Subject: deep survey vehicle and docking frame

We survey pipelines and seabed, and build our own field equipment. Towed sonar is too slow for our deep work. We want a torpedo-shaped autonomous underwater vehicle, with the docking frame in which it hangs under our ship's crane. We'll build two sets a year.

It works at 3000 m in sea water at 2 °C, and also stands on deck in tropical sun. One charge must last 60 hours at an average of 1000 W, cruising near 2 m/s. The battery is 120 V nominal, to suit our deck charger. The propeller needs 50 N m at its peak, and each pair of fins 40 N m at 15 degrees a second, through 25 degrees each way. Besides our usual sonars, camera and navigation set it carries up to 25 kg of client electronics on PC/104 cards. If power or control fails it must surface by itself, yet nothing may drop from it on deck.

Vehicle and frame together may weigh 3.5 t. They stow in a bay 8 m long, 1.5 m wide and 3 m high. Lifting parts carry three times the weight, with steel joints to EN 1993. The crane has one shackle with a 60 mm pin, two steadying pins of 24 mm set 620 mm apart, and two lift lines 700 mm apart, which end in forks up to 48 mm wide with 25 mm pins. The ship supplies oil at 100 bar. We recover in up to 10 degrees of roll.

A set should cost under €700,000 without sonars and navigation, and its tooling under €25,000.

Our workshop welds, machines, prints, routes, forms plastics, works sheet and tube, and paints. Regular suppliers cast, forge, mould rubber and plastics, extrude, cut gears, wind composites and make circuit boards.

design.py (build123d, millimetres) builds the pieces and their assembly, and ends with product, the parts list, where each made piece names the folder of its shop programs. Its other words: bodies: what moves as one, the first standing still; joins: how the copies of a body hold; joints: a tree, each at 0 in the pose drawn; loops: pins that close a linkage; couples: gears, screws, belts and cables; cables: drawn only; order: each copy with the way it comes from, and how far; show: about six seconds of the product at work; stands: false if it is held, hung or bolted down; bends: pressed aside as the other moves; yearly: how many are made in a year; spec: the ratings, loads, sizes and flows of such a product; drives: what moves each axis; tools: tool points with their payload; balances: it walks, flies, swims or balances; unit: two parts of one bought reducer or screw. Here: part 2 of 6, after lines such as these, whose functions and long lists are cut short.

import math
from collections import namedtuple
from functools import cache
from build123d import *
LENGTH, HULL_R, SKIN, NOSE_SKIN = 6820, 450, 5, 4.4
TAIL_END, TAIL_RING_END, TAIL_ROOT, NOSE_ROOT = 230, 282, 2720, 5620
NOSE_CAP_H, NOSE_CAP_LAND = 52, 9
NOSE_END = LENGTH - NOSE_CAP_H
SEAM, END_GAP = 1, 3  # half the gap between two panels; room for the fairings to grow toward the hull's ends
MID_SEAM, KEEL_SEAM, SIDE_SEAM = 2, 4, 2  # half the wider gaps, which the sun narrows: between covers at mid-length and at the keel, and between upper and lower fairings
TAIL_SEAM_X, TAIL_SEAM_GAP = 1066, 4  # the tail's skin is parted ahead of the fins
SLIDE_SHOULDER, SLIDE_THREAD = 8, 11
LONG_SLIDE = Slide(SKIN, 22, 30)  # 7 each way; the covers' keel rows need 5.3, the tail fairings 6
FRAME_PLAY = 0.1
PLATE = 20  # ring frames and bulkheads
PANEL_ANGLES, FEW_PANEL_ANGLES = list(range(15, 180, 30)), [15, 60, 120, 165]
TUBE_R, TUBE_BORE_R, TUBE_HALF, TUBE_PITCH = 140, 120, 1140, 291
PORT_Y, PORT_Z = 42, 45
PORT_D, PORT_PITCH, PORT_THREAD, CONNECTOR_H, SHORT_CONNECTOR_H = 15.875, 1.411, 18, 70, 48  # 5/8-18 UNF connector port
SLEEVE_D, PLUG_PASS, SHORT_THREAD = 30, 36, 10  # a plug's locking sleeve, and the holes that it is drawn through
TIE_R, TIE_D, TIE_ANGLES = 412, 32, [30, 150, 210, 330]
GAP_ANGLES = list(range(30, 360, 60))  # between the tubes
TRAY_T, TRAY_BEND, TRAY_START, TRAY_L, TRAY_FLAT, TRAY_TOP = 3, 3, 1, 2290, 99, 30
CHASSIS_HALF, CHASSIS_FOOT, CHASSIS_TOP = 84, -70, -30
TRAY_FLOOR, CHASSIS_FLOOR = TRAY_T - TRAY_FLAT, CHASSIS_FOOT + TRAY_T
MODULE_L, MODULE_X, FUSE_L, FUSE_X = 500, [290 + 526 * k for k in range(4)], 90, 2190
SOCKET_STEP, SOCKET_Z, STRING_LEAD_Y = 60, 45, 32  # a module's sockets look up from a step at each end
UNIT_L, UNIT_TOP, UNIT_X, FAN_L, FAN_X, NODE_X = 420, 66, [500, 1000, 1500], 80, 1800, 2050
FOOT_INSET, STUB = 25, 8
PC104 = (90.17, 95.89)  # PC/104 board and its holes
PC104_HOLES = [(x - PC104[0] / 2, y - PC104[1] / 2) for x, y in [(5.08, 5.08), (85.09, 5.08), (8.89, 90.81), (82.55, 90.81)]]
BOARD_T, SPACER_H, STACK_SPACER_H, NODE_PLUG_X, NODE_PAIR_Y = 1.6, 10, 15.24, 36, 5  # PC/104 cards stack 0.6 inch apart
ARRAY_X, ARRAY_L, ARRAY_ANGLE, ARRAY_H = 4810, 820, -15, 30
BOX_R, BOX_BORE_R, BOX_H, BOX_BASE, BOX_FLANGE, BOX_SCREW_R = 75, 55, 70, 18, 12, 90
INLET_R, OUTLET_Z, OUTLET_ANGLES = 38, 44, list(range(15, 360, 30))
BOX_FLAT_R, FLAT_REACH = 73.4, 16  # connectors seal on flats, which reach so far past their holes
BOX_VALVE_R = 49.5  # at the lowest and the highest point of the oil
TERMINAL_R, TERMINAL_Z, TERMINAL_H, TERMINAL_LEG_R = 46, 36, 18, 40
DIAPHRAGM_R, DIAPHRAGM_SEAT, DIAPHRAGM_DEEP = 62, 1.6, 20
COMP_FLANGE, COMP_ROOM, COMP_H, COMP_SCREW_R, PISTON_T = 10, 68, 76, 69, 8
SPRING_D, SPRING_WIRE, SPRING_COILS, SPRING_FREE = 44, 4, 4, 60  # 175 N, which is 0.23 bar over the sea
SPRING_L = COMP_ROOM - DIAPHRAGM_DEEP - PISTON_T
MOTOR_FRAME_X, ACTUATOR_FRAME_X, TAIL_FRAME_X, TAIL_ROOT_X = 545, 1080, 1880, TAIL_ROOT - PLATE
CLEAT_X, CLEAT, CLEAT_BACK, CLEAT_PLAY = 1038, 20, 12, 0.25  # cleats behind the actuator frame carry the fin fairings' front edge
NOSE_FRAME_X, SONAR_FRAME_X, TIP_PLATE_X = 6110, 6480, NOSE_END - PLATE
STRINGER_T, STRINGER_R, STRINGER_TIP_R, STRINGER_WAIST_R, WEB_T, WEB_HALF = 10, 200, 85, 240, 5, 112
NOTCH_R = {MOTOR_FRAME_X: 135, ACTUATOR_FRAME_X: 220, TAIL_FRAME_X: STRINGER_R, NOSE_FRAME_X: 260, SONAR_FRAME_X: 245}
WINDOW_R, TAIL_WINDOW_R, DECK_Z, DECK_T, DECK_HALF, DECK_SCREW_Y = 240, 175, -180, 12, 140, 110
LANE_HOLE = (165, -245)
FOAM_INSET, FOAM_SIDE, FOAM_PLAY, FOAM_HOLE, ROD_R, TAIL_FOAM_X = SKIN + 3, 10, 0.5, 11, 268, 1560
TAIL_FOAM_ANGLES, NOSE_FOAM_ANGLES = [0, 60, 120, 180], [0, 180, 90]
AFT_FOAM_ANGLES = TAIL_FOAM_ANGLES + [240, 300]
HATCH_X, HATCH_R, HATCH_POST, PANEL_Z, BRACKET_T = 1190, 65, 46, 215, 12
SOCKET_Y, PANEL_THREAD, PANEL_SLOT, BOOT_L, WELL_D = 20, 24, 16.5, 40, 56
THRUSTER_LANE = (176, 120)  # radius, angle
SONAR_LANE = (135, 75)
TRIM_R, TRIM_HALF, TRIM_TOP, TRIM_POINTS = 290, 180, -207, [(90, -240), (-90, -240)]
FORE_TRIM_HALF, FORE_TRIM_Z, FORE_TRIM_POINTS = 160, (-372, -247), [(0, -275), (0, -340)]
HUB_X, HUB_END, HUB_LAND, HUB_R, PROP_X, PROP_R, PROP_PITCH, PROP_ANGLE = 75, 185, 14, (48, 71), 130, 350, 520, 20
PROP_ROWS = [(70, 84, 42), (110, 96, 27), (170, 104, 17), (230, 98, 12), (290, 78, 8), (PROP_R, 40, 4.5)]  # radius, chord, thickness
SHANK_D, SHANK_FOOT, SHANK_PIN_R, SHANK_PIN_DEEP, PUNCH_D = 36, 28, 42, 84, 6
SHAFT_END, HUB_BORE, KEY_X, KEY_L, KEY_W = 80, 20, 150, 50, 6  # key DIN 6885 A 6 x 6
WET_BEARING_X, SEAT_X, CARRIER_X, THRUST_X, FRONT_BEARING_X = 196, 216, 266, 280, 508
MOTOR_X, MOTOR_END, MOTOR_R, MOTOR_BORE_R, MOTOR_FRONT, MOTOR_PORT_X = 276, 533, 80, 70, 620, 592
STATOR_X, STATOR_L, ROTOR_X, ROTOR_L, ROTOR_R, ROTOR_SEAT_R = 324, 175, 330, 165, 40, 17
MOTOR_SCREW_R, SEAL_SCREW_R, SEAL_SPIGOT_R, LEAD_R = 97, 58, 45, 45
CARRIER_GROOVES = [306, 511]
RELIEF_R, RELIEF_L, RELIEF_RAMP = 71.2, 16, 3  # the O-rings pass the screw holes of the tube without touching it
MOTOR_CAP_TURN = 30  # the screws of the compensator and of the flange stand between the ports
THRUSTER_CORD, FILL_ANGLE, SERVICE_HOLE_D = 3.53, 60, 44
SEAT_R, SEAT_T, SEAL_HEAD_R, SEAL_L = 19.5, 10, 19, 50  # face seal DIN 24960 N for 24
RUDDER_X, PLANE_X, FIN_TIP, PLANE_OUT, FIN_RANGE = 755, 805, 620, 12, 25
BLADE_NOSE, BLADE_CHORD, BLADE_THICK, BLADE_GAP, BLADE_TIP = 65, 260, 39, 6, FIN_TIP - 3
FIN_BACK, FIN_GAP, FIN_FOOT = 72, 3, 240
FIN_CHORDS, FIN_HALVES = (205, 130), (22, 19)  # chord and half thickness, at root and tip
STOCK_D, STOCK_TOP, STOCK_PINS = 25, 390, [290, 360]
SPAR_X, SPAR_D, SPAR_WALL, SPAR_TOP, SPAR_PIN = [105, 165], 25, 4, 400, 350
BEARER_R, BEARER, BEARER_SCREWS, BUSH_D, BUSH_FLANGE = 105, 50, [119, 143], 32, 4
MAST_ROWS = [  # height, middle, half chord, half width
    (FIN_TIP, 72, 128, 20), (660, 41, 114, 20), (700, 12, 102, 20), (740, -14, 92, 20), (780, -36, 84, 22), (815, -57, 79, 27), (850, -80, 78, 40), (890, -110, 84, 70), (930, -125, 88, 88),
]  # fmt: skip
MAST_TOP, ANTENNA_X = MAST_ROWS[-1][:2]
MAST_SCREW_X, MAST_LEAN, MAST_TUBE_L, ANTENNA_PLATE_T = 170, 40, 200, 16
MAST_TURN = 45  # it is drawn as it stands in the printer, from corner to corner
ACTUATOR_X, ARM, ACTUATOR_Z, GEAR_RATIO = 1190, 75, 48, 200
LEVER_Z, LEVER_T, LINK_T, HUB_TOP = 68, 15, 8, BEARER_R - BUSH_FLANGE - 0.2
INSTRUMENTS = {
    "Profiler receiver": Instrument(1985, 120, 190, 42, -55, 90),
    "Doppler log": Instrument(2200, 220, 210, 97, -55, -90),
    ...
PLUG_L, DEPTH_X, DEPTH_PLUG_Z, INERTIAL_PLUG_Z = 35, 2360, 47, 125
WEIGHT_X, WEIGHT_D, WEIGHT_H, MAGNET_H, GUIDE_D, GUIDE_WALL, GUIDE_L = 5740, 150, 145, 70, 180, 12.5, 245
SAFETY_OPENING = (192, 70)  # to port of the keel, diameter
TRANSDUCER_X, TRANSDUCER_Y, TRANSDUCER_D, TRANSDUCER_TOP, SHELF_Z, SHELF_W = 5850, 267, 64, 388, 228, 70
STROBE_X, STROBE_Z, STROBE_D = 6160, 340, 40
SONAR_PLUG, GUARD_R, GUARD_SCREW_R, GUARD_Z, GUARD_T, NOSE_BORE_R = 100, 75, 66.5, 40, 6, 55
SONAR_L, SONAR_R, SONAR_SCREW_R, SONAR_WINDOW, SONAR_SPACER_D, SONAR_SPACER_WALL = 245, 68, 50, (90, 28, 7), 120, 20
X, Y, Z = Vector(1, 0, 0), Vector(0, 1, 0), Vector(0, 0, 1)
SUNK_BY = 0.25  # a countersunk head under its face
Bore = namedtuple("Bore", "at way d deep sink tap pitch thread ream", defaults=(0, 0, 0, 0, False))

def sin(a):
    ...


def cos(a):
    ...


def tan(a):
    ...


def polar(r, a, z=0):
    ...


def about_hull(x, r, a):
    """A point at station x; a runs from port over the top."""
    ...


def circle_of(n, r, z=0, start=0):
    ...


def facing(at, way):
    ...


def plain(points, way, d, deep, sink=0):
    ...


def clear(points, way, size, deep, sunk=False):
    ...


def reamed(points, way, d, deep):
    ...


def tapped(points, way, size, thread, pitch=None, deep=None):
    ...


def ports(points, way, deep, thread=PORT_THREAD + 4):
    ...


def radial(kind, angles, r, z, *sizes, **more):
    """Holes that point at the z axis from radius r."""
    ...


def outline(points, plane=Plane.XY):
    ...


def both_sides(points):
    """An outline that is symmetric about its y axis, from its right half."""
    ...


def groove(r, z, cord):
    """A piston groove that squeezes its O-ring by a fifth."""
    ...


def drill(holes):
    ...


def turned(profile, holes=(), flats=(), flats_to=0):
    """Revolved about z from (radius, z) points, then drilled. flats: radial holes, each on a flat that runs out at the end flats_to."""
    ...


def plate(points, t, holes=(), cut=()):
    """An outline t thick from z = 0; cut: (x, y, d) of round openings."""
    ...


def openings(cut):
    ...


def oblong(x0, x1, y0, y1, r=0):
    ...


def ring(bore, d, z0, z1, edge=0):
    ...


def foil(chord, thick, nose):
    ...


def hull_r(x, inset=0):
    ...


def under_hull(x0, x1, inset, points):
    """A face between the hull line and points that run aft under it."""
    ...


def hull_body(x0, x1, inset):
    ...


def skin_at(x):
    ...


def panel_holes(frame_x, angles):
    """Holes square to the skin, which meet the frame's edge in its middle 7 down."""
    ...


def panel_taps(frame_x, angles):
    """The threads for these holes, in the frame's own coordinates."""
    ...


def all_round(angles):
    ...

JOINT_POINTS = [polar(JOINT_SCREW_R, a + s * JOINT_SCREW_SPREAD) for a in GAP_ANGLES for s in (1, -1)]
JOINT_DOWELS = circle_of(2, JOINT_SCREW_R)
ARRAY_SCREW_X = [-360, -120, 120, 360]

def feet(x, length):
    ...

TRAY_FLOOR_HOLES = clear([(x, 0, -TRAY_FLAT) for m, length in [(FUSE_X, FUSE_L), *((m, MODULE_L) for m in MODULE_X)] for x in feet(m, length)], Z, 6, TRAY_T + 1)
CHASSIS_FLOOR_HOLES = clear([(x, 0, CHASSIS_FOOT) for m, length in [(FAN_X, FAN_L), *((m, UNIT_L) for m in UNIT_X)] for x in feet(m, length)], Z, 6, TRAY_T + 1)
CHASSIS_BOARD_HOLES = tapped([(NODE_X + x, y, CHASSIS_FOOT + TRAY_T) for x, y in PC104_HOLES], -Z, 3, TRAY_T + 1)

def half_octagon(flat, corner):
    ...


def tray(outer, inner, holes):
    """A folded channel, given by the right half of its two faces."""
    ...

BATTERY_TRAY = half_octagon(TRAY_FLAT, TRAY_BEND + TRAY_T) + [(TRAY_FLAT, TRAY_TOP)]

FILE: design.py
CHASSIS_SIDE = [(CHASSIS_HALF, CHASSIS_FOOT, -TRAY_BEND - TRAY_T), (CHASSIS_HALF, CHASSIS_TOP)]


def make_battery_tray():
    inner = TRAY_FLAT - TRAY_T
    return tray(BATTERY_TRAY, half_octagon(inner, TRAY_BEND) + [(inner, TRAY_TOP)], TRAY_FLOOR_HOLES)


def make_chassis():
    inner = CHASSIS_HALF - TRAY_T
    return tray(CHASSIS_SIDE, [(inner, CHASSIS_FOOT + TRAY_T, -TRAY_BEND), (inner, CHASSIS_TOP)], CHASSIS_FLOOR_HOLES + CHASSIS_BOARD_HOLES)


def unit_holes(length, floor):
    return tapped([(x, 0, floor) for x in feet(0, length)], Z, 6, 12)


def socket_places(x, length):
    return [x + s * (length - SOCKET_STEP) / 2 for s in (-1, 1)]


MODULE_SOCKETS = [(x, 0) for x in socket_places(0, MODULE_L)]
FUSE_SOCKETS = [(socket_places(0, FUSE_L)[k], y) for k, y in ((0, 0), (1, -STRING_LEAD_Y), (1, STRING_LEAD_Y))]  # the string's plus, its minus, the switched output


def battery_unit(length, sockets):
    """A bought box that stands on a tray; its leads are plugged into keyed sockets from above."""
    with BuildPart() as part:
        extrude(outline(MODULE_SECTION, Plane.YZ), amount=length / 2, both=True)
        with Locations(*((x, 0, SOCKET_Z) for x in socket_places(0, length))):
            Box(SOCKET_STEP, 2 * TUBE_R, TUBE_R, align=(Align.CENTER, Align.CENTER, Align.MIN), mode=Mode.SUBTRACT)
        with Locations(*((x, y, SOCKET_Z) for x, y in sockets)):
            Cylinder(12, STUB, align=(Align.CENTER, Align.CENTER, Align.MIN))
        drill(unit_holes(length, TRAY_FLOOR))
    return part.part


MODULE_SECTION = both_sides([(38, TRAY_FLOOR, -5), (95, -39, -5), (95, 41, -5), (48, 88, -5)])


def make_battery_module():
    return battery_unit(MODULE_L, MODULE_SOCKETS)


def make_fuse_unit():
    return battery_unit(FUSE_L, FUSE_SOCKETS)


def make_electronics_unit(coil_socket=False):
    """A bought box that stands on a chassis, with a keyed plug at each end; the power switch has one on top for its contactor's coil."""
    with BuildPart() as part:
        extrude(outline(oblong(-75, 75, CHASSIS_FLOOR, UNIT_TOP, 5), Plane.YZ), amount=UNIT_L / 2, both=True)
        if coil_socket:
            with Locations((0, -NODE_PAIR_Y, UNIT_TOP)):
                Cylinder(7, 2 * STUB)
        with Locations(facing((0, PORT_Y, PORT_Z), X)):
            Cylinder(12, UNIT_L + 2 * STUB)
        drill(unit_holes(UNIT_L, CHASSIS_FLOOR))
    return part.part


def fan_body(size, thick, x, foot):
    """An axial fan that blows along x: frame, hub and struts."""
    with BuildSketch(Plane((x, 0, foot + size / 2), Y, X)) as frame:
        Rectangle(size, size)
        Circle(size / 2 - 2, mode=Mode.SUBTRACT)
        Circle(size / 5)
        for turn in (45, 135):
            Rectangle(size, 4, rotation=turn)
    with BuildPart() as part:
        extrude(frame.sketch, amount=thick / 2, both=True)
    return part.part


FAN_SIZE, FAN_T, FAN_FOOT = 80, 25, 18


def make_chassis_fan():
    """Drives the tube's air over the units and back under the chassis, along the cold wall: 175 W then warm the units by 25 K."""
    fan = fan_body(FAN_SIZE, FAN_T, 0, CHASSIS_FLOOR + FAN_FOOT)
    with BuildPart() as part:
        extrude(outline(oblong(-FAN_T, FAN_T, -FAN_SIZE / 2, FAN_SIZE / 2), Plane.XY.offset(CHASSIS_FLOOR)), amount=FAN_FOOT)
        add(fan)
        drill(unit_holes(FAN_L, CHASSIS_FLOOR))
    return part.part


def pc104_card(hole):
    return plate(oblong(-PC104[0] / 2, PC104[0] / 2, -PC104[1] / 2, PC104[1] / 2), BOARD_T, cut=[(x, y, hole) for x, y in PC104_HOLES])


def make_node_board():
    return pc104_card(3.2)


ARRAY_HOLES = tapped([(x, HULL_R, 0) for x in ARRAY_SCREW_X], Y, 6, 14)
ARRAY_PLUG_R = HULL_R + ARRAY_H / 2


def make_sidescan_array():
    """Two rows of ceramics, one for each frequency; it is drawn on the port beam, with a plug at each end."""
    top = HULL_R + ARRAY_H
    with BuildPart() as part:
        with BuildSketch(Plane.YZ):
            add(outline([(HULL_R - 5, -42), (top, -42, -12), (top, -4, -8), (top - 10, -4), (top - 10, 4), (top, 4, -8), (top, 42, -12), (HULL_R - 5, 42)]))
            Circle(HULL_R, mode=Mode.SUBTRACT)
        extrude(amount=ARRAY_L / 2, both=True)
        with Locations(facing((0, ARRAY_PLUG_R - 3, 0), X)):
            Cylinder(7, ARRAY_L + 2 * PLUG_L)
        drill(ARRAY_HOLES)
    return part.part


# ================================================================ junction boxes and compensators
def diaphragm_seat(top, floor):
    return [(BOX_R, top, 0.5), (DIAPHRAGM_R + 0.4, top), (DIAPHRAGM_R + 0.4, top - DIAPHRAGM_SEAT), (BOX_BORE_R, top - DIAPHRAGM_SEAT, 0.5), (BOX_BORE_R, floor)]


def compensator_taps(top, turn=0):
    return tapped(circle_of(6, COMP_SCREW_R, top, turn), -Z, 5, 12)


JUNCTION_BOX = [(0, 0), (100, 0, 1), (100, BOX_FLANGE, 1), (BOX_R, BOX_FLANGE), *diaphragm_seat(BOX_H, BOX_BASE), (0, BOX_BASE)]
INLETS = [Vector(), *circle_of(6, INLET_R)]
# Every cable plugs in, so a box is wired, filled and tested on the bench. Oil is pumped in at the lower valve until it runs clear of air at the upper one,
# and on until the piston's stem stands 6 out of its cap: 160 ml of reserve, 0.23 bar over the sea.
# The aft box also feeds both fin actuators, which are bled at their own valves: box 0.6 l, cans 2 x 0.4 l, hoses 2 x 0.06 l.
# At 3000 m and 18 K colder these 1.52 l shrink by 49 ml, which leaves 0.15 bar; 30 K of sun add 34 ml, which makes 0.27 bar on the lip seals.
BOX_INLETS = ports(INLETS, Z, BOX_BASE + 8)
BOX_VALVES = tapped(circle_of(2, BOX_VALVE_R, 0, 90), Z, 10, 12, 1, BOX_BASE + 1)
BOX_OUTLETS = radial(ports, OUTLET_ANGLES, BOX_FLAT_R, OUTLET_Z, BOX_R - BOX_BORE_R + 6)
BOX_SCREW_HOLES = clear(circle_of(6, BOX_SCREW_R, BOX_FLANGE, 30), -Z, 6, BOX_FLANGE + 1)
TERMINAL_LEGS = [polar(TERMINAL_LEG_R, a, BOX_BASE) for a in TIE_ANGLES]
JUNCTION_BOX_HOLES = BOX_INLETS + BOX_VALVES + BOX_OUTLETS + BOX_SCREW_HOLES + tapped(TERMINAL_LEGS, -Z, 4, 12) + compensator_taps(BOX_H)


def make_junction_box():
    return turned(JUNCTION_BOX, JUNCTION_BOX_HOLES, BOX_OUTLETS, BOX_H)


TERMINAL_HOLES = clear([polar(TERMINAL_LEG_R, a, TERMINAL_Z + TERMINAL_H) for a in TIE_ANGLES], -Z, 4, TERMINAL_Z)


def make_terminal_block():
    with BuildPart() as part:
        add(ring(0, 2 * TERMINAL_R, TERMINAL_Z, TERMINAL_Z + TERMINAL_H))
        with Locations(*TERMINAL_LEGS):
            Cylinder(5, TERMINAL_Z - BOX_BASE, align=(Align.CENTER, Align.CENTER, Align.MIN))
        drill(TERMINAL_HOLES)
    return part.part


COMPENSATOR_CAP = [(BOX_BORE_R, 0, 1), (BOX_R, 0, 0.5), (BOX_R, COMP_FLANGE, 0.5), (62, COMP_FLANGE), (62, COMP_H, -8), (6, COMP_H), (6, COMP_ROOM), (BOX_BORE_R, COMP_ROOM)]
COMPENSATOR_SCREW_HOLES = clear(circle_of(6, COMP_SCREW_R, COMP_FLANGE), -Z, 5, COMP_FLANGE + 1)
COMPENSATOR_CAP_HOLES = COMPENSATOR_SCREW_HOLES + plain(circle_of(4, 38, COMP_H), -Z, 8, COMP_H - COMP_ROOM + 1)


def make_compensator_cap():
    return turned(COMPENSATOR_CAP, COMPENSATOR_CAP_HOLES)


def make_diaphragm():
    low, rim = -DIAPHRAGM_SEAT, 2 - DIAPHRAGM_SEAT
    return turned([(0, DIAPHRAGM_DEEP - 1.5), (46, DIAPHRAGM_DEEP - 1.5), (52, low), (DIAPHRAGM_R, low), (DIAPHRAGM_R, rim), (53, rim), (47, DIAPHRAGM_DEEP), (0, DIAPHRAGM_DEEP)])


PISTON_PILOT_R = SPRING_D / 2 - SPRING_WIRE - 0.5
PISTON = [(0, 0), (45, 0, 1.5), (45, PISTON_T, 1), (PISTON_PILOT_R, PISTON_T), (PISTON_PILOT_R, PISTON_T + 8, 1), (5.9, PISTON_T + 8), (5.9, COMP_H - DIAPHRAGM_DEEP + 6, 1), (0, COMP_H - DIAPHRAGM_DEEP + 6)]


def make_compensator_piston():
    return turned(PISTON)


def make_compensator_spring():
    return ring(SPRING_D - 2 * SPRING_WIRE, SPRING_D, 0, SPRING_L)


# ================================================================ ring frames
FAIRING_ROWS = {MOTOR_FRAME_X: FEW_PANEL_ANGLES, CLEAT_X: FEW_PANEL_ANGLES, ACTUATOR_FRAME_X: FEW_PANEL_ANGLES, TAIL_FRAME_X: PANEL_ANGLES, TAIL_ROOT_X: PANEL_ANGLES, NOSE_ROOT: PANEL_ANGLES, NOSE_FRAME_X: PANEL_ANGLES, SONAR_FRAME_X: FEW_PANEL_ANGLES}


def frame_edge(x):
    """The radii of a frame's aft and fore face; the root frames have a square edge."""
    radii = [hull_r(face, skin_at(x) + FRAME_PLAY) for face in (x, x + PLATE)]
    return radii if x in NOTCH_R else (min(radii),) * 2


def fairing_taps(x):
    return panel_taps(x, all_round(FAIRING_ROWS[x]))


def deck_taps():
    return tapped([(s * DECK_SCREW_Y, DECK_Z, PLATE / 2) for s in (1, -1)], -Y, 8, 16)


def through(kind, points, *sizes):
    return kind([Vector(p) + Z * PLATE for p in points], -Z, *sizes, PLATE + 4)


def rod_holes(angles, kind=clear):
    return through(kind, [polar(ROD_R, a) for a in angles], 10)


def ring_frame(x, holes, cut=(), window=None):
    aft, fore = frame_edge(x)
    with BuildPart() as part:
        revolve(outline([(0, 0), (aft, 0), (fore, PLATE), (0, PLATE)], Plane.XZ), Axis.Z)
        with BuildSketch():
            if window:
                add(window)
            for y, z, d in cut:
                with Locations((y, z)):
                    Circle(d / 2)
            for a in TIE_ANGLES * (x in NOTCH_R):
                with Locations(polar(NOTCH_R[x] + HULL_R / 2, a)):
                    Rectangle(HULL_R, STRINGER_T + 0.4, rotation=a)
        extrude(amount=PLATE, mode=Mode.SUBTRACT)
        drill(holes)
    return part.part


def deck_window(r):
    with BuildSketch() as window:
        Circle(r)
        add(outline(both_sides([(DECK_HALF + 5, DECK_Z), (DECK_HALF + 5, DECK_Z + 30), (DECK_SCREW_Y, -100)])))
        add(outline(oblong(-HULL_R, HULL_R, DECK_Z, HULL_R)), mode=Mode.INTERSECT)
    return window.sketch


def spots(r, angles, d):
    return [(polar(r, a).X, polar(r, a).Y, d) for a in angles]


LIGHTENING = spots(325, (-15, 15, 45, 75, 105, 135, 165, 195), 100) + spots(300, (270,), 110)
LANE_OPENINGS = [(s * LANE_HOLE[0], LANE_HOLE[1], 80) for s in (1, -1)]
BEARER_HOLES = through(clear, [polar(r, a) for a in range(0, 360, 90) for r in BEARER_SCREWS], 8)
ROOT_HOLES = through(tapped, JOINT_POINTS, 12) + through(reamed, JOINT_DOWELS, 10.05) + deck_taps()
ANODE_POINTS = {ACTUATOR_FRAME_X: polar(215, 55), SONAR_FRAME_X: polar(240, 270)}  # on the frames' fore faces
SONAR_SCREW_POINTS = circle_of(4, SONAR_SCREW_R, 0, 45)
SONAR_SCREW_HOLES = clear(SONAR_SCREW_POINTS, Z, 8, PLATE + 1)
STROBE_SCREW_Y = 30

MOTOR_FRAME_HOLES = fairing_taps(MOTOR_FRAME_X) + BEARER_HOLES + through(tapped, circle_of(6, MOTOR_SCREW_R, 0, MOTOR_CAP_TURN), 8)
ACTUATOR_FRAME_HOLES = fairing_taps(ACTUATOR_FRAME_X) + BEARER_HOLES + through(tapped, [ANODE_POINTS[ACTUATOR_FRAME_X]], 8) + through(tapped, TRIM_POINTS, 10)
TAIL_FRAME_HOLES = fairing_taps(TAIL_FRAME_X) + deck_taps() + rod_holes(TAIL_FOAM_ANGLES) + rod_holes(AFT_FOAM_ANGLES[4:], tapped)
TAIL_ROOT_HOLES = fairing_taps(TAIL_ROOT_X) + ROOT_HOLES + rod_holes(TAIL_FOAM_ANGLES, tapped)
NOSE_ROOT_HOLES = fairing_taps(NOSE_ROOT) + ROOT_HOLES + rod_holes(NOSE_FOAM_ANGLES, tapped)
NOSE_FRAME_HOLES = fairing_taps(NOSE_FRAME_X) + deck_taps() + rod_holes(NOSE_FOAM_ANGLES) + through(tapped, [(s * STROBE_SCREW_Y, STROBE_Z) for s in (1, -1)], 6)
SONAR_FRAME_HOLES = fairing_taps(SONAR_FRAME_X) + rod_holes(NOSE_FOAM_ANGLES) + SONAR_SCREW_HOLES + through(tapped, [ANODE_POINTS[SONAR_FRAME_X]], 8)
TIP_PLATE_HOLES = through(tapped, circle_of(4, GUARD_SCREW_R), 6)


def make_motor_frame():
    """A slot lets the thruster pass with its connector in place."""
    slot = Rot(0, 0, THRUSTER_LANE[1]) * outline(oblong(0, BOX_FLAT_R + SHORT_CONNECTOR_H + 4, -17, 17, 6))
    return ring_frame(MOTOR_FRAME_X, MOTOR_FRAME_HOLES, [(0, 0, 2 * BOX_R + 0.4)], slot)


def make_actuator_frame():
    link_y, link_z = ARM - 3, LEVER_Z + LEVER_T + 1 + LINK_T / 2
    return ring_frame(ACTUATOR_FRAME_X, ACTUATOR_FRAME_HOLES, [(0, 0, 120), (link_y, link_z, 44), (link_z, -link_y, 44), *spots(THRUSTER_LANE[0], THRUSTER_LANE[1:], PLUG_PASS), *spots(215, (180, 310), 70)])


def cleat_place(hole):
    """Under a screw of the skin, with x forward along the hull line."""
    return Plane(hole.at + hole.way * (SKIN - SUNK_BY + CLEAT_PLAY), X - hole.way * hole.way.X, -hole.way).location


CLEAT_ROW = panel_holes(CLEAT_X, all_round(FAIRING_ROWS[CLEAT_X]))
CLEATS = [cleat_place(h) for h in CLEAT_ROW]
CLEAT_SLOPE = math.degrees(math.asin(CLEAT_ROW[0].way.X))
CLEAT_REACH = (ACTUATOR_FRAME_X - CLEATS[0].position.X) / cos(CLEAT_SLOPE)
CLEAT_HOLES = tapped([(0, 0, 0)], -Z, 6, 14, deep=CLEAT + 1)


def make_fairing_cleat():
    """Square bar, mitred to lie under the skin, and welded to the back of the actuator frame."""
    side = [(-CLEAT_BACK, 0), (-CLEAT_BACK, -CLEAT), (CLEAT_REACH - CLEAT * tan(CLEAT_SLOPE), -CLEAT), (CLEAT_REACH, 0)]
    with BuildPart() as part:
        extrude(outline(side, Plane.XZ), amount=CLEAT / 2, both=True)
        drill(CLEAT_HOLES)
    return part.part


def make_tail_frame():
    return ring_frame(TAIL_FRAME_X, TAIL_FRAME_HOLES, LIGHTENING, deck_window(TAIL_WINDOW_R))


def make_tail_root():
    return ring_frame(TAIL_ROOT_X, TAIL_ROOT_HOLES, LIGHTENING + LANE_OPENINGS, deck_window(WINDOW_R))


def make_nose_root():
    return ring_frame(NOSE_ROOT, NOSE_ROOT_HOLES, LIGHTENING + LANE_OPENINGS, deck_window(WINDOW_R))


def make_nose_frame():
    return ring_frame(NOSE_FRAME_X, NOSE_FRAME_HOLES, LIGHTENING + LANE_OPENINGS, deck_window(WINDOW_R))


def make_sonar_frame():
    return ring_frame(SONAR_FRAME_X, SONAR_FRAME_HOLES, spots(SONAR_LANE[0], SONAR_LANE[1:], PLUG_PASS) + spots(195, (0, 55, 125, 180), 80), outline(oblong(-DECK_HALF - 10, DECK_HALF + 10, DECK_Z, -100, 8)))


def make_tip_plate():
    return turned(oblong(NOSE_BORE_R, 124, 0, PLATE), TIP_PLATE_HOLES)


def lightening_row(x0, x1, n, r, d):
    return [(x0 + (x1 - x0) * (k + 0.5) / n, r, d) for k in range(n)]


def stringer(x0, x1, edge, cut):
    with BuildPart() as part:
        with BuildSketch():
            add(under_hull(x0, x1, SKIN + 3, edge))
            openings(cut)
        extrude(amount=STRINGER_T, dir=Z)
    return part.part


def land(x):
    return [(x + PLATE + 10, NOTCH_R[x]), (x - 10, NOTCH_R[x])]


TAIL_BAY, NOSE_BAY = (TAIL_FRAME_X + PLATE, TAIL_ROOT_X), (NOSE_ROOT + PLATE, NOSE_FRAME_X)


def make_tail_stringer():
    waist = [(ACTUATOR_X + 200, STRINGER_R + 20), (ACTUATOR_X + 40, STRINGER_WAIST_R), (ACTUATOR_X - 40, STRINGER_WAIST_R)]  # round the actuators
    edge = [(TAIL_ROOT_X, STRINGER_R), land(TAIL_FRAME_X)[1], *waist, *land(ACTUATOR_FRAME_X), *land(MOTOR_FRAME_X)]
    return stringer(MOTOR_FRAME_X - 10, TAIL_ROOT_X, edge, lightening_row(*TAIL_BAY, 4, 305, 120) + lightening_row(1500, TAIL_FRAME_X, 2, 295, 85))


def make_nose_stringer():
    edge = [(TIP_PLATE_X, STRINGER_TIP_R), *land(SONAR_FRAME_X), land(NOSE_FRAME_X)[0], (NOSE_BAY[0], NOTCH_R[NOSE_FRAME_X])]
    return stringer(NOSE_BAY[0], TIP_PLATE_X, edge, lightening_row(*NOSE_BAY, 3, 342, 80))


WEB_Y = STRINGER_R * cos(TIE_ANGLES[0]) - STRINGER_T / 2 * sin(TIE_ANGLES[0])


def make_tail_web():
    """Takes the shear of the bay next to the root, between an upper and a lower stringer."""
    return plate(oblong(*TAIL_BAY, -WEB_HALF, WEB_HALF), WEB_T, cut=lightening_row(*TAIL_BAY, 4, 0, 70))


def wedge(floor):
    """A sixth of the hull's section about the top, from a flat floor outward."""
    return both_sides([((r - 2 * FOAM_SIDE) * tan(30), r) for r in (floor, HULL_R)])


Foam = namedtuple("Foam", "x0 x1 section notch", defaults=(None,))
TAIL_ROOM, NOSE_ROOM, BOW_ROOM = ((x0 + FOAM_PLAY, x1 - FOAM_PLAY) for x0, x1 in (TAIL_BAY, NOSE_BAY, (NOSE_FRAME_X + PLATE, SONAR_FRAME_X)))
FOAMS = {
    "Aft foam": Foam(TAIL_FOAM_X, TAIL_FRAME_X, wedge(100)),
    "Tail foam": Foam(*TAIL_ROOM, wedge(175)),
    "Nose foam": Foam(*NOSE_ROOM, wedge(150)),
    "Crown foam": Foam(*NOSE_ROOM, both_sides([(130, 150), (225, 255), (225, HULL_R)])),
    "Bow foam": Foam(*BOW_ROOM, wedge(150)),
    "Strobe foam": Foam(*BOW_ROOM, wedge(150), (55, 92)),
}


def foam_line(foam):
    return [(x, round(hull_r(x, FOAM_INSET), 1)) for x in (round(foam.x0 + (foam.x1 - foam.x0) * k / 3, 1) for k in range(4))]


def foam_block(name):
    """It follows the hull line in three cones, and is threaded on a rod."""
    foam = FOAMS[name]
    with BuildPart() as part:
        with BuildSketch(Plane.YZ.offset(foam.x0)):
            add(outline(foam.section))
            openings([(0, ROD_R, FOAM_HOLE)])
        extrude(amount=foam.x1 - foam.x0)
        revolve(outline([(foam.x0, 0), *foam_line(foam), (foam.x1, 0)]), Axis.X, mode=Mode.INTERSECT)
        if foam.notch:
            with Locations((foam.x0, 0, HULL_R / 2)):
                Box(2 * foam.notch[0], foam.notch[1], HULL_R, mode=Mode.SUBTRACT)
    return part.part


def make_aft_foam():
    return foam_block("Aft foam")


def make_tail_foam():
    return foam_block("Tail foam")


def make_nose_foam():
    return foam_block("Nose foam")


def make_crown_foam():
    return foam_block("Crown foam")


def make_bow_foam():
    return foam_block("Bow foam")


def make_strobe_foam():
    return foam_block("Strobe foam")


TRIM_HOLES = through(plain, TRIM_POINTS, 10.5)


def make_trim_weight():
    """It is reached with the lower tail fairing off."""
    with BuildPart() as part:
        with BuildSketch():
            Circle(TRIM_R)
            add(outline(oblong(-TRIM_HALF, TRIM_HALF, -HULL_R, TRIM_TOP, 8)), mode=Mode.INTERSECT)
        extrude(amount=PLATE)
        drill(TRIM_HOLES)
    return part.part


FORE_TRIM_HOLES = through(plain, FORE_TRIM_POINTS, 10.5)


def make_fore_trim_weight():
    """With the plates in the tail, it sets buoyancy and pitch apart from each other; it is reached under the fore band.
    For the full payload of 25 kg these plates come out, and two more go into the tail."""
    return plate(oblong(-FORE_TRIM_HALF, FORE_TRIM_HALF, *FORE_TRIM_Z, 8), PLATE, FORE_TRIM_HOLES)


def anode_holes():
    return clear([(0, 0, 20)], -Z, 8, 21)


def make_anode():
    return turned([(0, 0), (36, 0), (32, 20, -5), (0, 20)], anode_holes())


# ================================================================ fairings
def upright_holes(side, *rows):
    """Openings (x, y, d) cut from above (side 1) or below."""
    return [Bore(Vector(x, y, side * (hull_r(x) + 40)), -side * Z, d, 170) for x, y, d in rows]


def windows(*names):
    return [(INSTRUMENTS[n].x, 0, INSTRUMENTS[n].d + 16) for n in names]


def screw_rows(side, *frames):
    return [h for x in frames for h in panel_holes(x, [side * a for a in FAIRING_ROWS[x]])]


TAIL_FRAMES, NOSE_FRAMES = (MOTOR_FRAME_X, ACTUATOR_FRAME_X, TAIL_FRAME_X, TAIL_ROOT_X), (NOSE_ROOT, NOSE_FRAME_X, SONAR_FRAME_X)
FIN_PASSES = [(0, STOCK_D + 5), *((x, SPAR_D + 4) for x in SPAR_X)]
RUDDER_PASSES = [(RUDDER_X + x, 0, d) for x, d in FIN_PASSES]
PLANE_PASSES = [Bore(Vector(PLANE_X + x, s * (hull_r(PLANE_X + x) + 15), 0), -s * Y, d, 40) for x, d in FIN_PASSES for s in (1, -1)]
# One hole lies over the thruster's oil valve, and through the other its compensator's stem is seen
SERVICE_HOLES = plain([about_hull(x, hull_r(x) + 10, FILL_ANGLE) for x in (MOTOR_PORT_X, MOTOR_FRONT + COMP_H + 6)], -about_hull(0, 1, FILL_ANGLE), SERVICE_HOLE_D, 30)
HATCH_OPENING = (HATCH_X, 0, 2 * HATCH_R + LONG_SLIDE.hole - SLIDE_SHOULDER)  # the skin slides past the hatch as far as past its screws
FIN_BAY = (TAIL_RING_END + END_GAP, TAIL_SEAM_X - TAIL_SEAM_GAP)
Fairing = namedtuple("Fairing", "x0 x1 side screws openings")


def fairing_plan(x0, x1, side, *lots):
    """A fairing is drawn hollow side down, from its aft edge."""
    turn = lambda p: Vector(p.X, side * p.Y, side * p.Z)
    return Fairing(x0, x1, side, *([h._replace(at=turn(h.at) - X * x0, way=turn(h.way)) for h in holes] for holes in lots))


# The fin fairings stay on under the fins, and are fixed on the cleats. The tail fairings come off by their screws alone, and lay open the trim plates,
# the actuators with their valves, the service panel and the anode.
FAIRINGS = {
    "Upper fin fairing": fairing_plan(*FIN_BAY, 1, screw_rows(1, MOTOR_FRAME_X, CLEAT_X), PLANE_PASSES + upright_holes(1, *RUDDER_PASSES) + SERVICE_HOLES),
    "Lower fin fairing": fairing_plan(*FIN_BAY, -1, screw_rows(-1, MOTOR_FRAME_X, CLEAT_X), PLANE_PASSES + upright_holes(-1, *RUDDER_PASSES)),
    "Upper tail fairing": fairing_plan(TAIL_SEAM_X, TAIL_ROOT - SEAM, 1, screw_rows(1, *TAIL_FRAMES[1:]), upright_holes(1, HATCH_OPENING)),
    "Lower tail fairing": fairing_plan(TAIL_SEAM_X, TAIL_ROOT - SEAM, -1, screw_rows(-1, *TAIL_FRAMES[1:]), upright_holes(-1, (1300, 0, 50), (1780, 0, 50), *windows("Profiler receiver", "Doppler log", "Profiler source"))),
    "Upper nose fairing": fairing_plan(NOSE_ROOT + SEAM, NOSE_END - END_GAP, 1, screw_rows(1, *NOSE_FRAMES), upright_holes(1, (STROBE_X, 0, STROBE_D + 6), *((TRANSDUCER_X, s * TRANSDUCER_Y, TRANSDUCER_D + 4) for s in (1, -1)))),
    "Lower nose fairing": fairing_plan(NOSE_ROOT + SEAM, NOSE_END - END_GAP, -1, screw_rows(-1, *NOSE_FRAMES), upright_holes(-1, (WEIGHT_X, 0, GUIDE_D), (WEIGHT_X, *SAFETY_OPENING), (INSTRUMENTS["Multibeam head"].x, 0, 240), *windows("Camera", "Lamp"))),
}


def fairing(name):
    plan = FAIRINGS[name]
    with BuildPart() as part:
        with Locations((-plan.x0, 0, 0)):
            add(hull_body(plan.x0, plan.x1, 0))
            add(hull_body(plan.x0 - 1, plan.x1 + 1, skin_at(plan.x0)), mode=Mode.SUBTRACT)
        split(bisect_by=Plane.XY.offset(SIDE_SEAM))
        drill(plan.screws)
        drill(plan.openings)
    return part.part


def make_upper_fin_fairing():
    return fairing("Upper fin fairing")


def make_lower_fin_fairing():
    return fairing("Lower fin fairing")


def make_upper_tail_fairing():
    return fairing("Upper tail fairing")


def make_lower_tail_fairing():
    return fairing("Lower tail fairing")


def make_upper_nose_fairing():
    return fairing("Upper nose fairing")


def make_lower_nose_fairing():
    return fairing("Lower nose fairing")


NOSE_CAP = [(NOSE_BORE_R, 0), (133, 0), (133, NOSE_CAP_LAND), (100, NOSE_CAP_H, -35), (GUARD_R + 0.3, NOSE_CAP_H, 1), (GUARD_R + 0.3, GUARD_Z), (NOSE_BORE_R, GUARD_Z, 1)]
NOSE_CAP_HOLES = clear(circle_of(4, GUARD_SCREW_R, GUARD_Z), -Z, 6, GUARD_Z + 1)
GUARD_HOLES = clear(circle_of(4, GUARD_SCREW_R, GUARD_T), -Z, 6, GUARD_T + 1)


def make_nose_cap():
    return turned(NOSE_CAP, NOSE_CAP_HOLES)


def make_nose_guard():
    """Two bars, one above and one below the sonar's window."""
    with BuildPart() as part:
        with BuildSketch():
            Circle(GUARD_R)
            Circle(NOSE_BORE_R + 3, mode=Mode.SUBTRACT)
            with Locations((0, 22), (0, -22)):
                Rectangle(2 * NOSE_BORE_R + 16, 14)
        extrude(amount=GUARD_T)
        drill(GUARD_HOLES)
    return part.part


PANEL_TOP = PANEL_Z + BRACKET_T
HATCH_SEAT = PANEL_TOP + 12
HATCH_HOLES = clear([(HATCH_X + s * HATCH_POST, 0, HATCH_SEAT) for s in (1, -1)], -Z, 6, 13)
SERVICE_PANEL_HOLES = tapped([(s * HATCH_POST, 0, BRACKET_T) for s in (1, -1)], -Z, 6, BRACKET_T + 2)


def bracket_outline(x, half, reach):
    back = ACTUATOR_FRAME_X + PLATE - x
    return [(back, -half), (reach, -half, -25), (reach, half, -25), (back, half)]


def make_service_panel():
    """Each socket slides into an open slot from the side, with its cable on, and its nut clamps it."""
    half = 50
    with BuildPart() as part:
        with BuildSketch():
            add(outline(bracket_outline(HATCH_X, half, 65)))
            with Locations((0, half), (0, -half)):
                SlotCenterToCenter(2 * (half - SOCKET_Y), PANEL_SLOT, rotation=90, mode=Mode.SUBTRACT)
        extrude(amount=BRACKET_T)
        drill(SERVICE_PANEL_HOLES)
    return part.part


def make_hatch():
    # Flush cover over the charging socket, with an open well in which a hand reaches the isolating plug
    with BuildPart() as part:
        with Locations((HATCH_X, 0, PANEL_TOP)):
            Cylinder(HATCH_R, 150, align=(Align.CENTER, Align.CENTER, Align.MIN))
        add(hull_body(HATCH_X - 100, HATCH_X + 100, SKIN), mode=Mode.SUBTRACT)
        with Locations(*((h.at.X, 0, PANEL_TOP) for h in HATCH_HOLES)):
            Cylinder(9, 130, align=(Align.CENTER, Align.CENTER, Align.MIN))
        add(hull_body(HATCH_X - 100, HATCH_X + 100, 0), mode=Mode.INTERSECT)
        with Locations(*(h.at for h in HATCH_HOLES)):
            Cylinder(5.75, 150, align=(Align.CENTER, Align.CENTER, Align.MIN), mode=Mode.SUBTRACT)
        with Locations((HATCH_X, -SOCKET_Y, PANEL_TOP)):
            Cylinder(WELL_D / 2, 150, align=(Align.CENTER, Align.CENTER, Align.MIN), mode=Mode.SUBTRACT)
        drill(HATCH_HOLES)
    return part.part


# ================================================================ thruster: z is the vehicle's X
SPINNER_SEAT, LOCK_T = 32, 2
SPINNER = [(9, 0), (14, 0), (38, 34, -90), (HUB_R[0], HUB_X), (5.5, HUB_X), (5.5, SPINNER_SEAT), (9, SPINNER_SEAT)]


def make_spinner():
    return turned(SPINNER)


def make_lock_washer():
    return ring(10.7, 16.6, SPINNER_SEAT - LOCK_T, SPINNER_SEAT)


HUB = [(HUB_BORE / 2, HUB_X), (HUB_R[0], HUB_X), (HUB_R[1], HUB_END - HUB_LAND), (HUB_R[1], HUB_END, 0.5), (12.5, HUB_END), (12.5, WET_BEARING_X), (HUB_BORE / 2, WET_BEARING_X)]
HUB_PIN_HOLES = reamed([(0, s * SHANK_PIN_R, HUB_END) for s in (1, -1)], -Z, 8, SHANK_PIN_DEEP)
# To change a blade, spinner and hub come off, and its pin is punched out from behind.
HUB_PUNCH_HOLES = plain([(0, s * SHANK_PIN_R, HUB_X) for s in (1, -1)], Z, PUNCH_D, HUB_END - HUB_X - SHANK_PIN_DEEP + 1)

HUB_HOLES = radial(plain, (90, 270), HUB_R[1], PROP_X, SHANK_D, HUB_R[1] - SHANK_FOOT) + HUB_PIN_HOLES + HUB_PUNCH_HOLES
KEYWAY_R = HUB_BORE / 2 + 2.8


def make_hub():
    with BuildPart() as part:
        add(turned(HUB, HUB_HOLES))
        extrude(outline(oblong(0, KEYWAY_R, -KEY_W / 2, KEY_W / 2), Plane.XY.offset(HUB_X)), amount=HUB_END - HUB_X + 20, mode=Mode.SUBTRACT)
    return part.part


PROP_BLADE_HOLES = reamed([(SHANK_D / 2, 0, SHANK_PIN_R)], -X, 8, SHANK_D + 2)


def make_propeller_blade():
    """z is the radius, x points forward; right-handed, of even pitch."""
    sections = [Pos(0, 0, r) * Rot(0, 0, -math.degrees(math.atan(2 * math.pi * r / PROP_PITCH))) * foil(chord, thick, 0.33 * chord) for r, chord, thick in PROP_ROWS]
    with BuildPart() as part:
        loft(sections)
        add(turned([(0, SHANK_FOOT + 0.5), (SHANK_D / 2 - 0.15, SHANK_FOOT + 0.5, 1), (SHANK_D / 2 - 0.15, PROP_ROWS[0][0] + 1), (0, PROP_ROWS[0][0] + 1)]))
        drill(PROP_BLADE_HOLES)
    return part.part


WET_END, THRUST_END, FRONT_END = WET_BEARING_X + 12, THRUST_X + 30, FRONT_BEARING_X + 12
CIRCLIP_T, CIRCLIP_R = 1.2, 11.95  # DIN 471 for 25
M5 = 0.006  # on the radius of a bearing seat
SHAFT = [
    (0, SHAFT_END), (HUB_BORE / 2 - 0.015, SHAFT_END, 1), (HUB_BORE / 2 - 0.015, WET_BEARING_X - 1), (10 + M5, WET_BEARING_X), (10 + M5, WET_END), (12, WET_END, 0.5), (12, THRUST_X - 8),
    (12.5 + M5, THRUST_X - 7), (12.5 + M5, THRUST_X - 1.3), (CIRCLIP_R, THRUST_X - 1.3), (CIRCLIP_R, THRUST_X), (12.5 + M5, THRUST_X), (12.5 + M5, THRUST_END), (16, THRUST_END, 0.5), (16, ROTOR_X - 8),
    (21, ROTOR_X - 8, 0.5), (21, ROTOR_X, 0.5), (ROTOR_SEAT_R - 0.03, ROTOR_X), (ROTOR_SEAT_R - 0.03, ROTOR_X + ROTOR_L, 1), (13, ROTOR_X + ROTOR_L), (13, FRONT_BEARING_X, 0.5), (10 + M5, FRONT_BEARING_X), (10 + M5, FRONT_END, 0.8), (0, FRONT_END),
]  # fmt: skip
SHAFT_HOLES = tapped([(0, 0, SHAFT_END)], Z, 10, 26)
KEY_FLOOR = HUB_BORE / 2 - 3.5


def key_outline():
    with BuildSketch(Plane((KEY_FLOOR, 0, KEY_X), Z, X)) as slot:
        SlotOverall(KEY_L, KEY_W)
    return slot.sketch


def make_propeller_shaft():
    with BuildPart() as part:
        add(turned(SHAFT, SHAFT_HOLES))
        extrude(key_outline(), amount=KEY_W, mode=Mode.SUBTRACT)
    return part.part


def make_key():
    with BuildPart() as part:
        extrude(key_outline(), amount=KEY_W)
    return part.part


def make_circlip():
    with BuildPart() as part:
        add(ring(2 * CIRCLIP_R, 30.5, THRUST_X - CIRCLIP_T, THRUST_X))
        with Locations((15, 0, THRUST_X)):
            Box(12, 4, 6, mode=Mode.SUBTRACT)
    return part.part


HOUSING_R, SEAL_GROOVE = 84, CARRIER_X + 7
SEAL_SEAT_R, CARRIER_SEAT_R, CARRIER_LAND_R, CARRIER_LAND_L = SEAL_SPIGOT_R - 0.03, MOTOR_BORE_R - 0.03, RELIEF_R - 0.05, RELIEF_L - 0.3
SEAL_HOUSING = [
    (21, HUB_END + 3, 1), (74, HUB_END + 3), (HOUSING_R, TAIL_END - 2), (HOUSING_R, CARRIER_X, 0.5), (SEAL_SEAT_R, CARRIER_X), *groove(SEAL_SEAT_R, SEAL_GROOVE, THRUSTER_CORD), (SEAL_SEAT_R, THRUST_X, 1),
    (23, THRUST_X, 0.5), (23, SEAT_X + SEAT_T), (SEAT_R, SEAT_X + SEAT_T, 1), (SEAT_R, SEAT_X), (15, SEAT_X), (15, WET_END + 1), (21, WET_END + 1),
]  # fmt: skip
SEAL_SCREW_HOLES = clear(circle_of(6, SEAL_SCREW_R, CARRIER_X - 20), Z, 6, 21)
Pocket = namedtuple("Pocket", "at d deep")
SEAL_POCKETS = [Pocket(Vector(h.at.X, h.at.Y, HUB_END + 3), 12, h.at.Z - HUB_END - 3) for h in SEAL_SCREW_HOLES]


def make_seal_housing():
    with BuildPart() as part:
        add(turned(SEAL_HOUSING, SEAL_SCREW_HOLES))
        for p in SEAL_POCKETS:
            with Locations(p.at):
                Cylinder(p.d / 2, 2 * p.deep, mode=Mode.SUBTRACT)
    return part.part


TAIL_RING = [(HOUSING_R + 0.1, TAIL_END), *((round(hull_r(x), 2), x) for x in (TAIL_END, TAIL_RING_END)), (HOUSING_R + 0.1, TAIL_RING_END)]


def make_tail_ring():
    return turned(TAIL_RING)


TUBE_SCREW_X = [MOTOR_X + 12, MOTOR_END - 12]
AFT_CARRIER = [
    (SEAL_SPIGOT_R, CARRIER_X, 1), (HOUSING_R, CARRIER_X, 0.5), (HOUSING_R, MOTOR_X, 0.5), (CARRIER_LAND_R, MOTOR_X), (CARRIER_LAND_R, MOTOR_X + CARRIER_LAND_L), (CARRIER_SEAT_R, MOTOR_X + CARRIER_LAND_L),
    *groove(CARRIER_SEAT_R, CARRIER_GROOVES[0], THRUSTER_CORD), (CARRIER_SEAT_R, THRUST_END + 8, 1),
    (23, THRUST_END + 8, 0.5), (23, THRUST_END), (26, THRUST_END), (26, THRUST_X + 0.5, 0.8), (SEAL_SPIGOT_R, THRUST_X + 0.5),
]  # fmt: skip
AFT_CARRIER_HOLES = tapped(circle_of(6, SEAL_SCREW_R, CARRIER_X), Z, 6, 12) + radial(tapped, GAP_ANGLES, CARRIER_LAND_R, TUBE_SCREW_X[0], 6, 13.5)


def make_aft_carrier():
    return turned(AFT_CARRIER, AFT_CARRIER_HOLES)


MOTOR_TUBE = [
    (MOTOR_BORE_R, MOTOR_X + RELIEF_L + RELIEF_RAMP), (RELIEF_R, MOTOR_X + RELIEF_L), (RELIEF_R, MOTOR_X, 1), (MOTOR_R, MOTOR_X, 0.5),
    (MOTOR_R, MOTOR_END, 0.5), (RELIEF_R, MOTOR_END, 1), (RELIEF_R, MOTOR_END - RELIEF_L), (MOTOR_BORE_R, MOTOR_END - RELIEF_L - RELIEF_RAMP),
]  # fmt: skip
MOTOR_TUBE_HOLES = [h for z in TUBE_SCREW_X for h in radial(clear, GAP_ANGLES, MOTOR_R, z, 6, MOTOR_R - MOTOR_BORE_R + 1, True)]


def make_motor_tube():
    return turned(MOTOR_TUBE, MOTOR_TUBE_HOLES)


FRONT_FACE, FRONT_FLOOR = FRONT_BEARING_X - 3, 560
FRONT_CARRIER = [
    (21, FRONT_FACE, 1), (CARRIER_SEAT_R, FRONT_FACE, 1), *groove(CARRIER_SEAT_R, CARRIER_GROOVES[1], THRUSTER_CORD), (CARRIER_SEAT_R, MOTOR_END - CARRIER_LAND_L), (CARRIER_LAND_R, MOTOR_END - CARRIER_LAND_L),
    (CARRIER_LAND_R, MOTOR_END), (110, MOTOR_END, 0.5), (110, MOTOR_FRAME_X, 0.5), (BOX_R, MOTOR_FRAME_X),
    *diaphragm_seat(MOTOR_FRONT, FRONT_FLOOR), (17, FRONT_FLOOR), (17, FRONT_END + 1), (21, FRONT_END + 1),
]  # fmt: skip
MOTOR_SCREW_HOLES = clear(circle_of(6, MOTOR_SCREW_R, MOTOR_END, MOTOR_CAP_TURN), Z, 8, MOTOR_FRAME_X - MOTOR_END + 1)
MOTOR_PORTS = radial(ports, (THRUSTER_LANE[1], FILL_ANGLE), BOX_FLAT_R, MOTOR_PORT_X, 27, 23)
LEAD_ANGLE = THRUSTER_LANE[1] + 180
FRONT_CARRIER_HOLES = MOTOR_SCREW_HOLES + MOTOR_PORTS + radial(tapped, GAP_ANGLES, CARRIER_LAND_R, TUBE_SCREW_X[1], 6, 13.5) + compensator_taps(MOTOR_FRONT, MOTOR_CAP_TURN) + plain([polar(LEAD_R, LEAD_ANGLE, FRONT_FACE)], Z, 14, FRONT_FLOOR - FRONT_FACE + 1)


def make_front_carrier():
    return turned(FRONT_CARRIER, FRONT_CARRIER_HOLES, MOTOR_PORTS, MOTOR_FRONT)


def make_thruster_stator():
    return ring(2 * ROTOR_R + 2, 2 * MOTOR_BORE_R - 0.1, STATOR_X, STATOR_X + STATOR_L)


def make_thruster_rotor():
    return ring(2 * ROTOR_SEAT_R, 2 * ROTOR_R, ROTOR_X, ROTOR_X + ROTOR_L, 1)


def make_seal_seat():
    return ring(26, 2 * SEAT_R, SEAT_X, SEAT_X + SEAT_T, 0.6)


def make_seal_head():
    """Carbon face, spring, bellows and collar of the face seal."""
    face, end = SEAT_X + SEAT_T, SEAT_X + SEAL_L
    return turned([(12, face), (18, face), (18, face + 9), (16, face + 9), (16, end - 10), (SEAL_HEAD_R, end - 10), (SEAL_HEAD_R, end), (12, end)])


# ================================================================ fins: x from the stock, z from the hull's axis
def root_line(x0, x1, gap):
    return [(x, hull_r(RUDDER_X + x) + gap) for x in (x0, x1)]


def planform(root, tip):
    (x0, z0), (x1, z1) = root
    slope = (z1 - z0) / (x1 - x0)
    return [(x0 - 5, z0 - 5 * slope), (x1 + 5, z1 + 5 * slope), (x1 + 5, tip), (x0 - 5, tip)]


def cross_pins(x, heights, half):
    return reamed([(x, half, z) for z in heights], -Y, 6, 2 * half + 2)


BLADE_ROOT = root_line(BLADE_NOSE - BLADE_CHORD, BLADE_NOSE, BLADE_GAP)
BLADE_HOLES = plain([(0, 0, BLADE_ROOT[0][1] + 40)], Z, STOCK_D, STOCK_TOP - BLADE_ROOT[0][1] - 38) + cross_pins(0, STOCK_PINS, 20)


def make_fin_blade():
    with BuildPart() as part:
        extrude(foil(BLADE_CHORD, BLADE_THICK, BLADE_NOSE), amount=BLADE_TIP, dir=Z)
        extrude(outline(planform(BLADE_ROOT, FIN_TIP), Plane.XZ), amount=BLADE_THICK, both=True, mode=Mode.INTERSECT)
        drill(BLADE_HOLES)
    return part.part


FIN_ROOT = root_line(FIN_BACK, FIN_BACK + FIN_CHORDS[0], FIN_GAP)
SPAR_BORE_D = SPAR_D + 0.25


def fin_holes(*tops):
    return [Bore(Vector(x, 0, z := hull_r(RUDDER_X + x)), Z, SPAR_BORE_D, top - z) for x, top in zip(SPAR_X, tops)] + cross_pins(SPAR_X[1], [SPAR_PIN], 20)


FIXED_FIN_HOLES = fin_holes(SPAR_TOP + 2, SPAR_TOP + 2)
MAST_FIN_HOLES = FIXED_FIN_HOLES + plain([(SPAR_X[0], 0, FIN_TIP)], -Z, SPAR_BORE_D, FIN_TIP - SPAR_TOP) + tapped([(MAST_SCREW_X, 0, FIN_TIP)], -Z, 8, 21)


def fin_section(k):
    with BuildSketch(Plane((FIN_BACK, 0, (FIN_FOOT, FIN_TIP)[k]))) as section:
        Ellipse(FIN_CHORDS[k], FIN_HALVES[k], rotation=180)
        split(bisect_by=Plane.YZ)
    return section.sketch


def fin(holes):
    with BuildPart() as part:
        loft([fin_section(0), fin_section(1)], ruled=True)
        extrude(outline(planform(FIN_ROOT, FIN_TIP + 5), Plane.XZ), amount=BLADE_THICK, both=True, mode=Mode.INTERSECT)
        drill(holes)
    return part.part


def make_fixed_fin():
    return fin(FIXED_FIN_HOLES)


def make_mast_fin():
    return fin(MAST_FIN_HOLES)


MAST_FOOT_HOLES = clear([(MAST_SCREW_X, 0, FIN_TIP + 12)], -Z, 8, 13)
ANTENNA_PLATE_SCREW_R, ANTENNA_SCREW_R = 76, 45
MAST_HOLES = plain([p + X * ANTENNA_X for p in circle_of(3, ANTENNA_PLATE_SCREW_R, MAST_TOP)], -Z, 6, 13)
# Two tubes, welded at a mitre and dressed flush, carry the mast and its cable: one stands in the fin, the other is bonded into the mast.
MAST_KNEE, MAST_WAY = Vector(SPAR_X[0], 0, FIN_TIP + 5), Vector(-sin(MAST_LEAN), 0, cos(MAST_LEAN))
DUCT_L = (MAST_KNEE.X - ANTENNA_X) / sin(MAST_LEAN)
DUCT = [(0, -40), (SPAR_D / 2 + 1, -40), (SPAR_D / 2 + 1, 15), (SPAR_D / 2 + 0.2, 17), (SPAR_D / 2 + 0.2, MAST_TUBE_L + 2), (8, MAST_TUBE_L + 2), (8, DUCT_L + 5), (0, DUCT_L + 5)]


def make_mast_tube():
    mitre = [(s * SPAR_D, s * SPAR_D * tan(MAST_LEAN / 2)) for s in (-1, 1)]
    with BuildPart() as part:
        add(ring(SPAR_D - 2 * SPAR_WALL, SPAR_D, -SPAR_D, MAST_TUBE_L))
        extrude(outline([*mitre, (SPAR_D, MAST_TUBE_L), (-SPAR_D, MAST_TUBE_L)], Plane.XZ), amount=SPAR_D, both=True, mode=Mode.INTERSECT)
    return part.part


def make_mast():
    with BuildPart() as part:
        for z, x, chord, width in MAST_ROWS:
            with BuildSketch(Plane((x, 0, z))):
                Ellipse(chord, width - 0.01)
        loft()
        with Locations(facing(MAST_KNEE, MAST_WAY)):
            add(turned(DUCT), mode=Mode.SUBTRACT)
        with Locations((ANTENNA_X, 0, MAST_TOP)):
            Cylinder(24, 100, mode=Mode.SUBTRACT)
        with Locations(*(h.at for h in MAST_FOOT_HOLES)):
            Cylinder(7, 150, align=(Align.CENTER, Align.CENTER, Align.MIN), mode=Mode.SUBTRACT)
        drill(MAST_FOOT_HOLES + MAST_HOLES)
    with BuildPart() as cornerwise:
        add(part.part, rotation=(0, 0, MAST_TURN))
    return cornerwise.part


ANTENNA_PLATE = [(10, 0), (90, 0, 1), (90, ANTENNA_PLATE_T, 2), (10, ANTENNA_PLATE_T)]
ANTENNA_PLATE_TOP_HOLES = clear(circle_of(3, ANTENNA_PLATE_SCREW_R, ANTENNA_PLATE_T), -Z, 5, ANTENNA_PLATE_T + 1)
ANTENNA_PLATE_FOOT_HOLES = clear(circle_of(3, ANTENNA_SCREW_R, 0, 60), Z, 5, ANTENNA_PLATE_T + 1, True)
ANTENNA_HOLES = tapped(circle_of(3, ANTENNA_SCREW_R, 0, 60), Z, 5, 12)
ANTENNA_PLUG = 14


def make_antenna_plate():
    return turned(ANTENNA_PLATE, ANTENNA_PLATE_TOP_HOLES + ANTENNA_PLATE_FOOT_HOLES)


def make_antenna():
    return turned([(0, -ANTENNA_PLUG), (6, -ANTENNA_PLUG, 1), (6, 0), (70, 0), (70, 62, -45), (0, 62)], ANTENNA_HOLES)


SPAR_HOLES = cross_pins(0, [SPAR_PIN], SPAR_D / 2)


def make_fin_spar():
    return turned(oblong(SPAR_D / 2 - SPAR_WALL, SPAR_D / 2, BEARER_R, SPAR_TOP), SPAR_HOLES)


# Bearers, decks and foam are fitted to the frames as these come from welding.
BEARER_X0, BEARER_TOP = MOTOR_FRAME_X + PLATE, BEARER_R + BEARER
BEARER_L, SPAR_SET_Z = ACTUATOR_FRAME_X - BEARER_X0, BEARER_R + 32


def bearer_holes(stock_x):
    """x from the stock: the bore for its bush, those for the spars with their set screws, and the threads in both ends."""
    ends = [h for x, way in ((BEARER_X0, X), (ACTUATOR_FRAME_X, -X)) for h in tapped([(x - stock_x, 0, z) for z in BEARER_SCREWS], way, 8, 18)]
    bores = reamed([(0, 0, BEARER_TOP)], -Z, BUSH_D, BEARER + 2) + reamed([(x, 0, BEARER_TOP) for x in SPAR_X], -Z, SPAR_D + 0.1, BEARER + 2)
    return bores + tapped([(x, BEARER / 2, SPAR_SET_Z) for x in SPAR_X], -Y, 8, 16, deep=20) + ends


def bearer(stock_x):
    with BuildPart() as part:
        extrude(outline(oblong(-BEARER / 2, BEARER / 2, BEARER_R, BEARER_TOP), Plane.YZ.offset(BEARER_X0 - stock_x)), amount=BEARER_L)
        drill(bearer_holes(stock_x))
    return part.part


def make_rudder_bearer():
    return bearer(RUDDER_X)


def make_plane_bearer():
    return bearer(PLANE_X)


# The tiller or collar under its flange keeps the bush in; its bore leaves room for the press and for swelling.
BUSH_SEAT_R, BUSH_BORE_R = BUSH_D / 2 + 0.04, STOCK_D / 2 + 0.15
BUSH = [(BUSH_BORE_R, -BEARER, 0.5), (BUSH_SEAT_R, -BEARER, 1), (BUSH_SEAT_R, 0), (21, 0), (21, BUSH_FLANGE, 0.5), (BUSH_BORE_R, BUSH_FLANGE, 0.5)]


def make_stock_bush():
    return turned(BUSH)


HUB_PIN_Z = HUB_TOP - 9
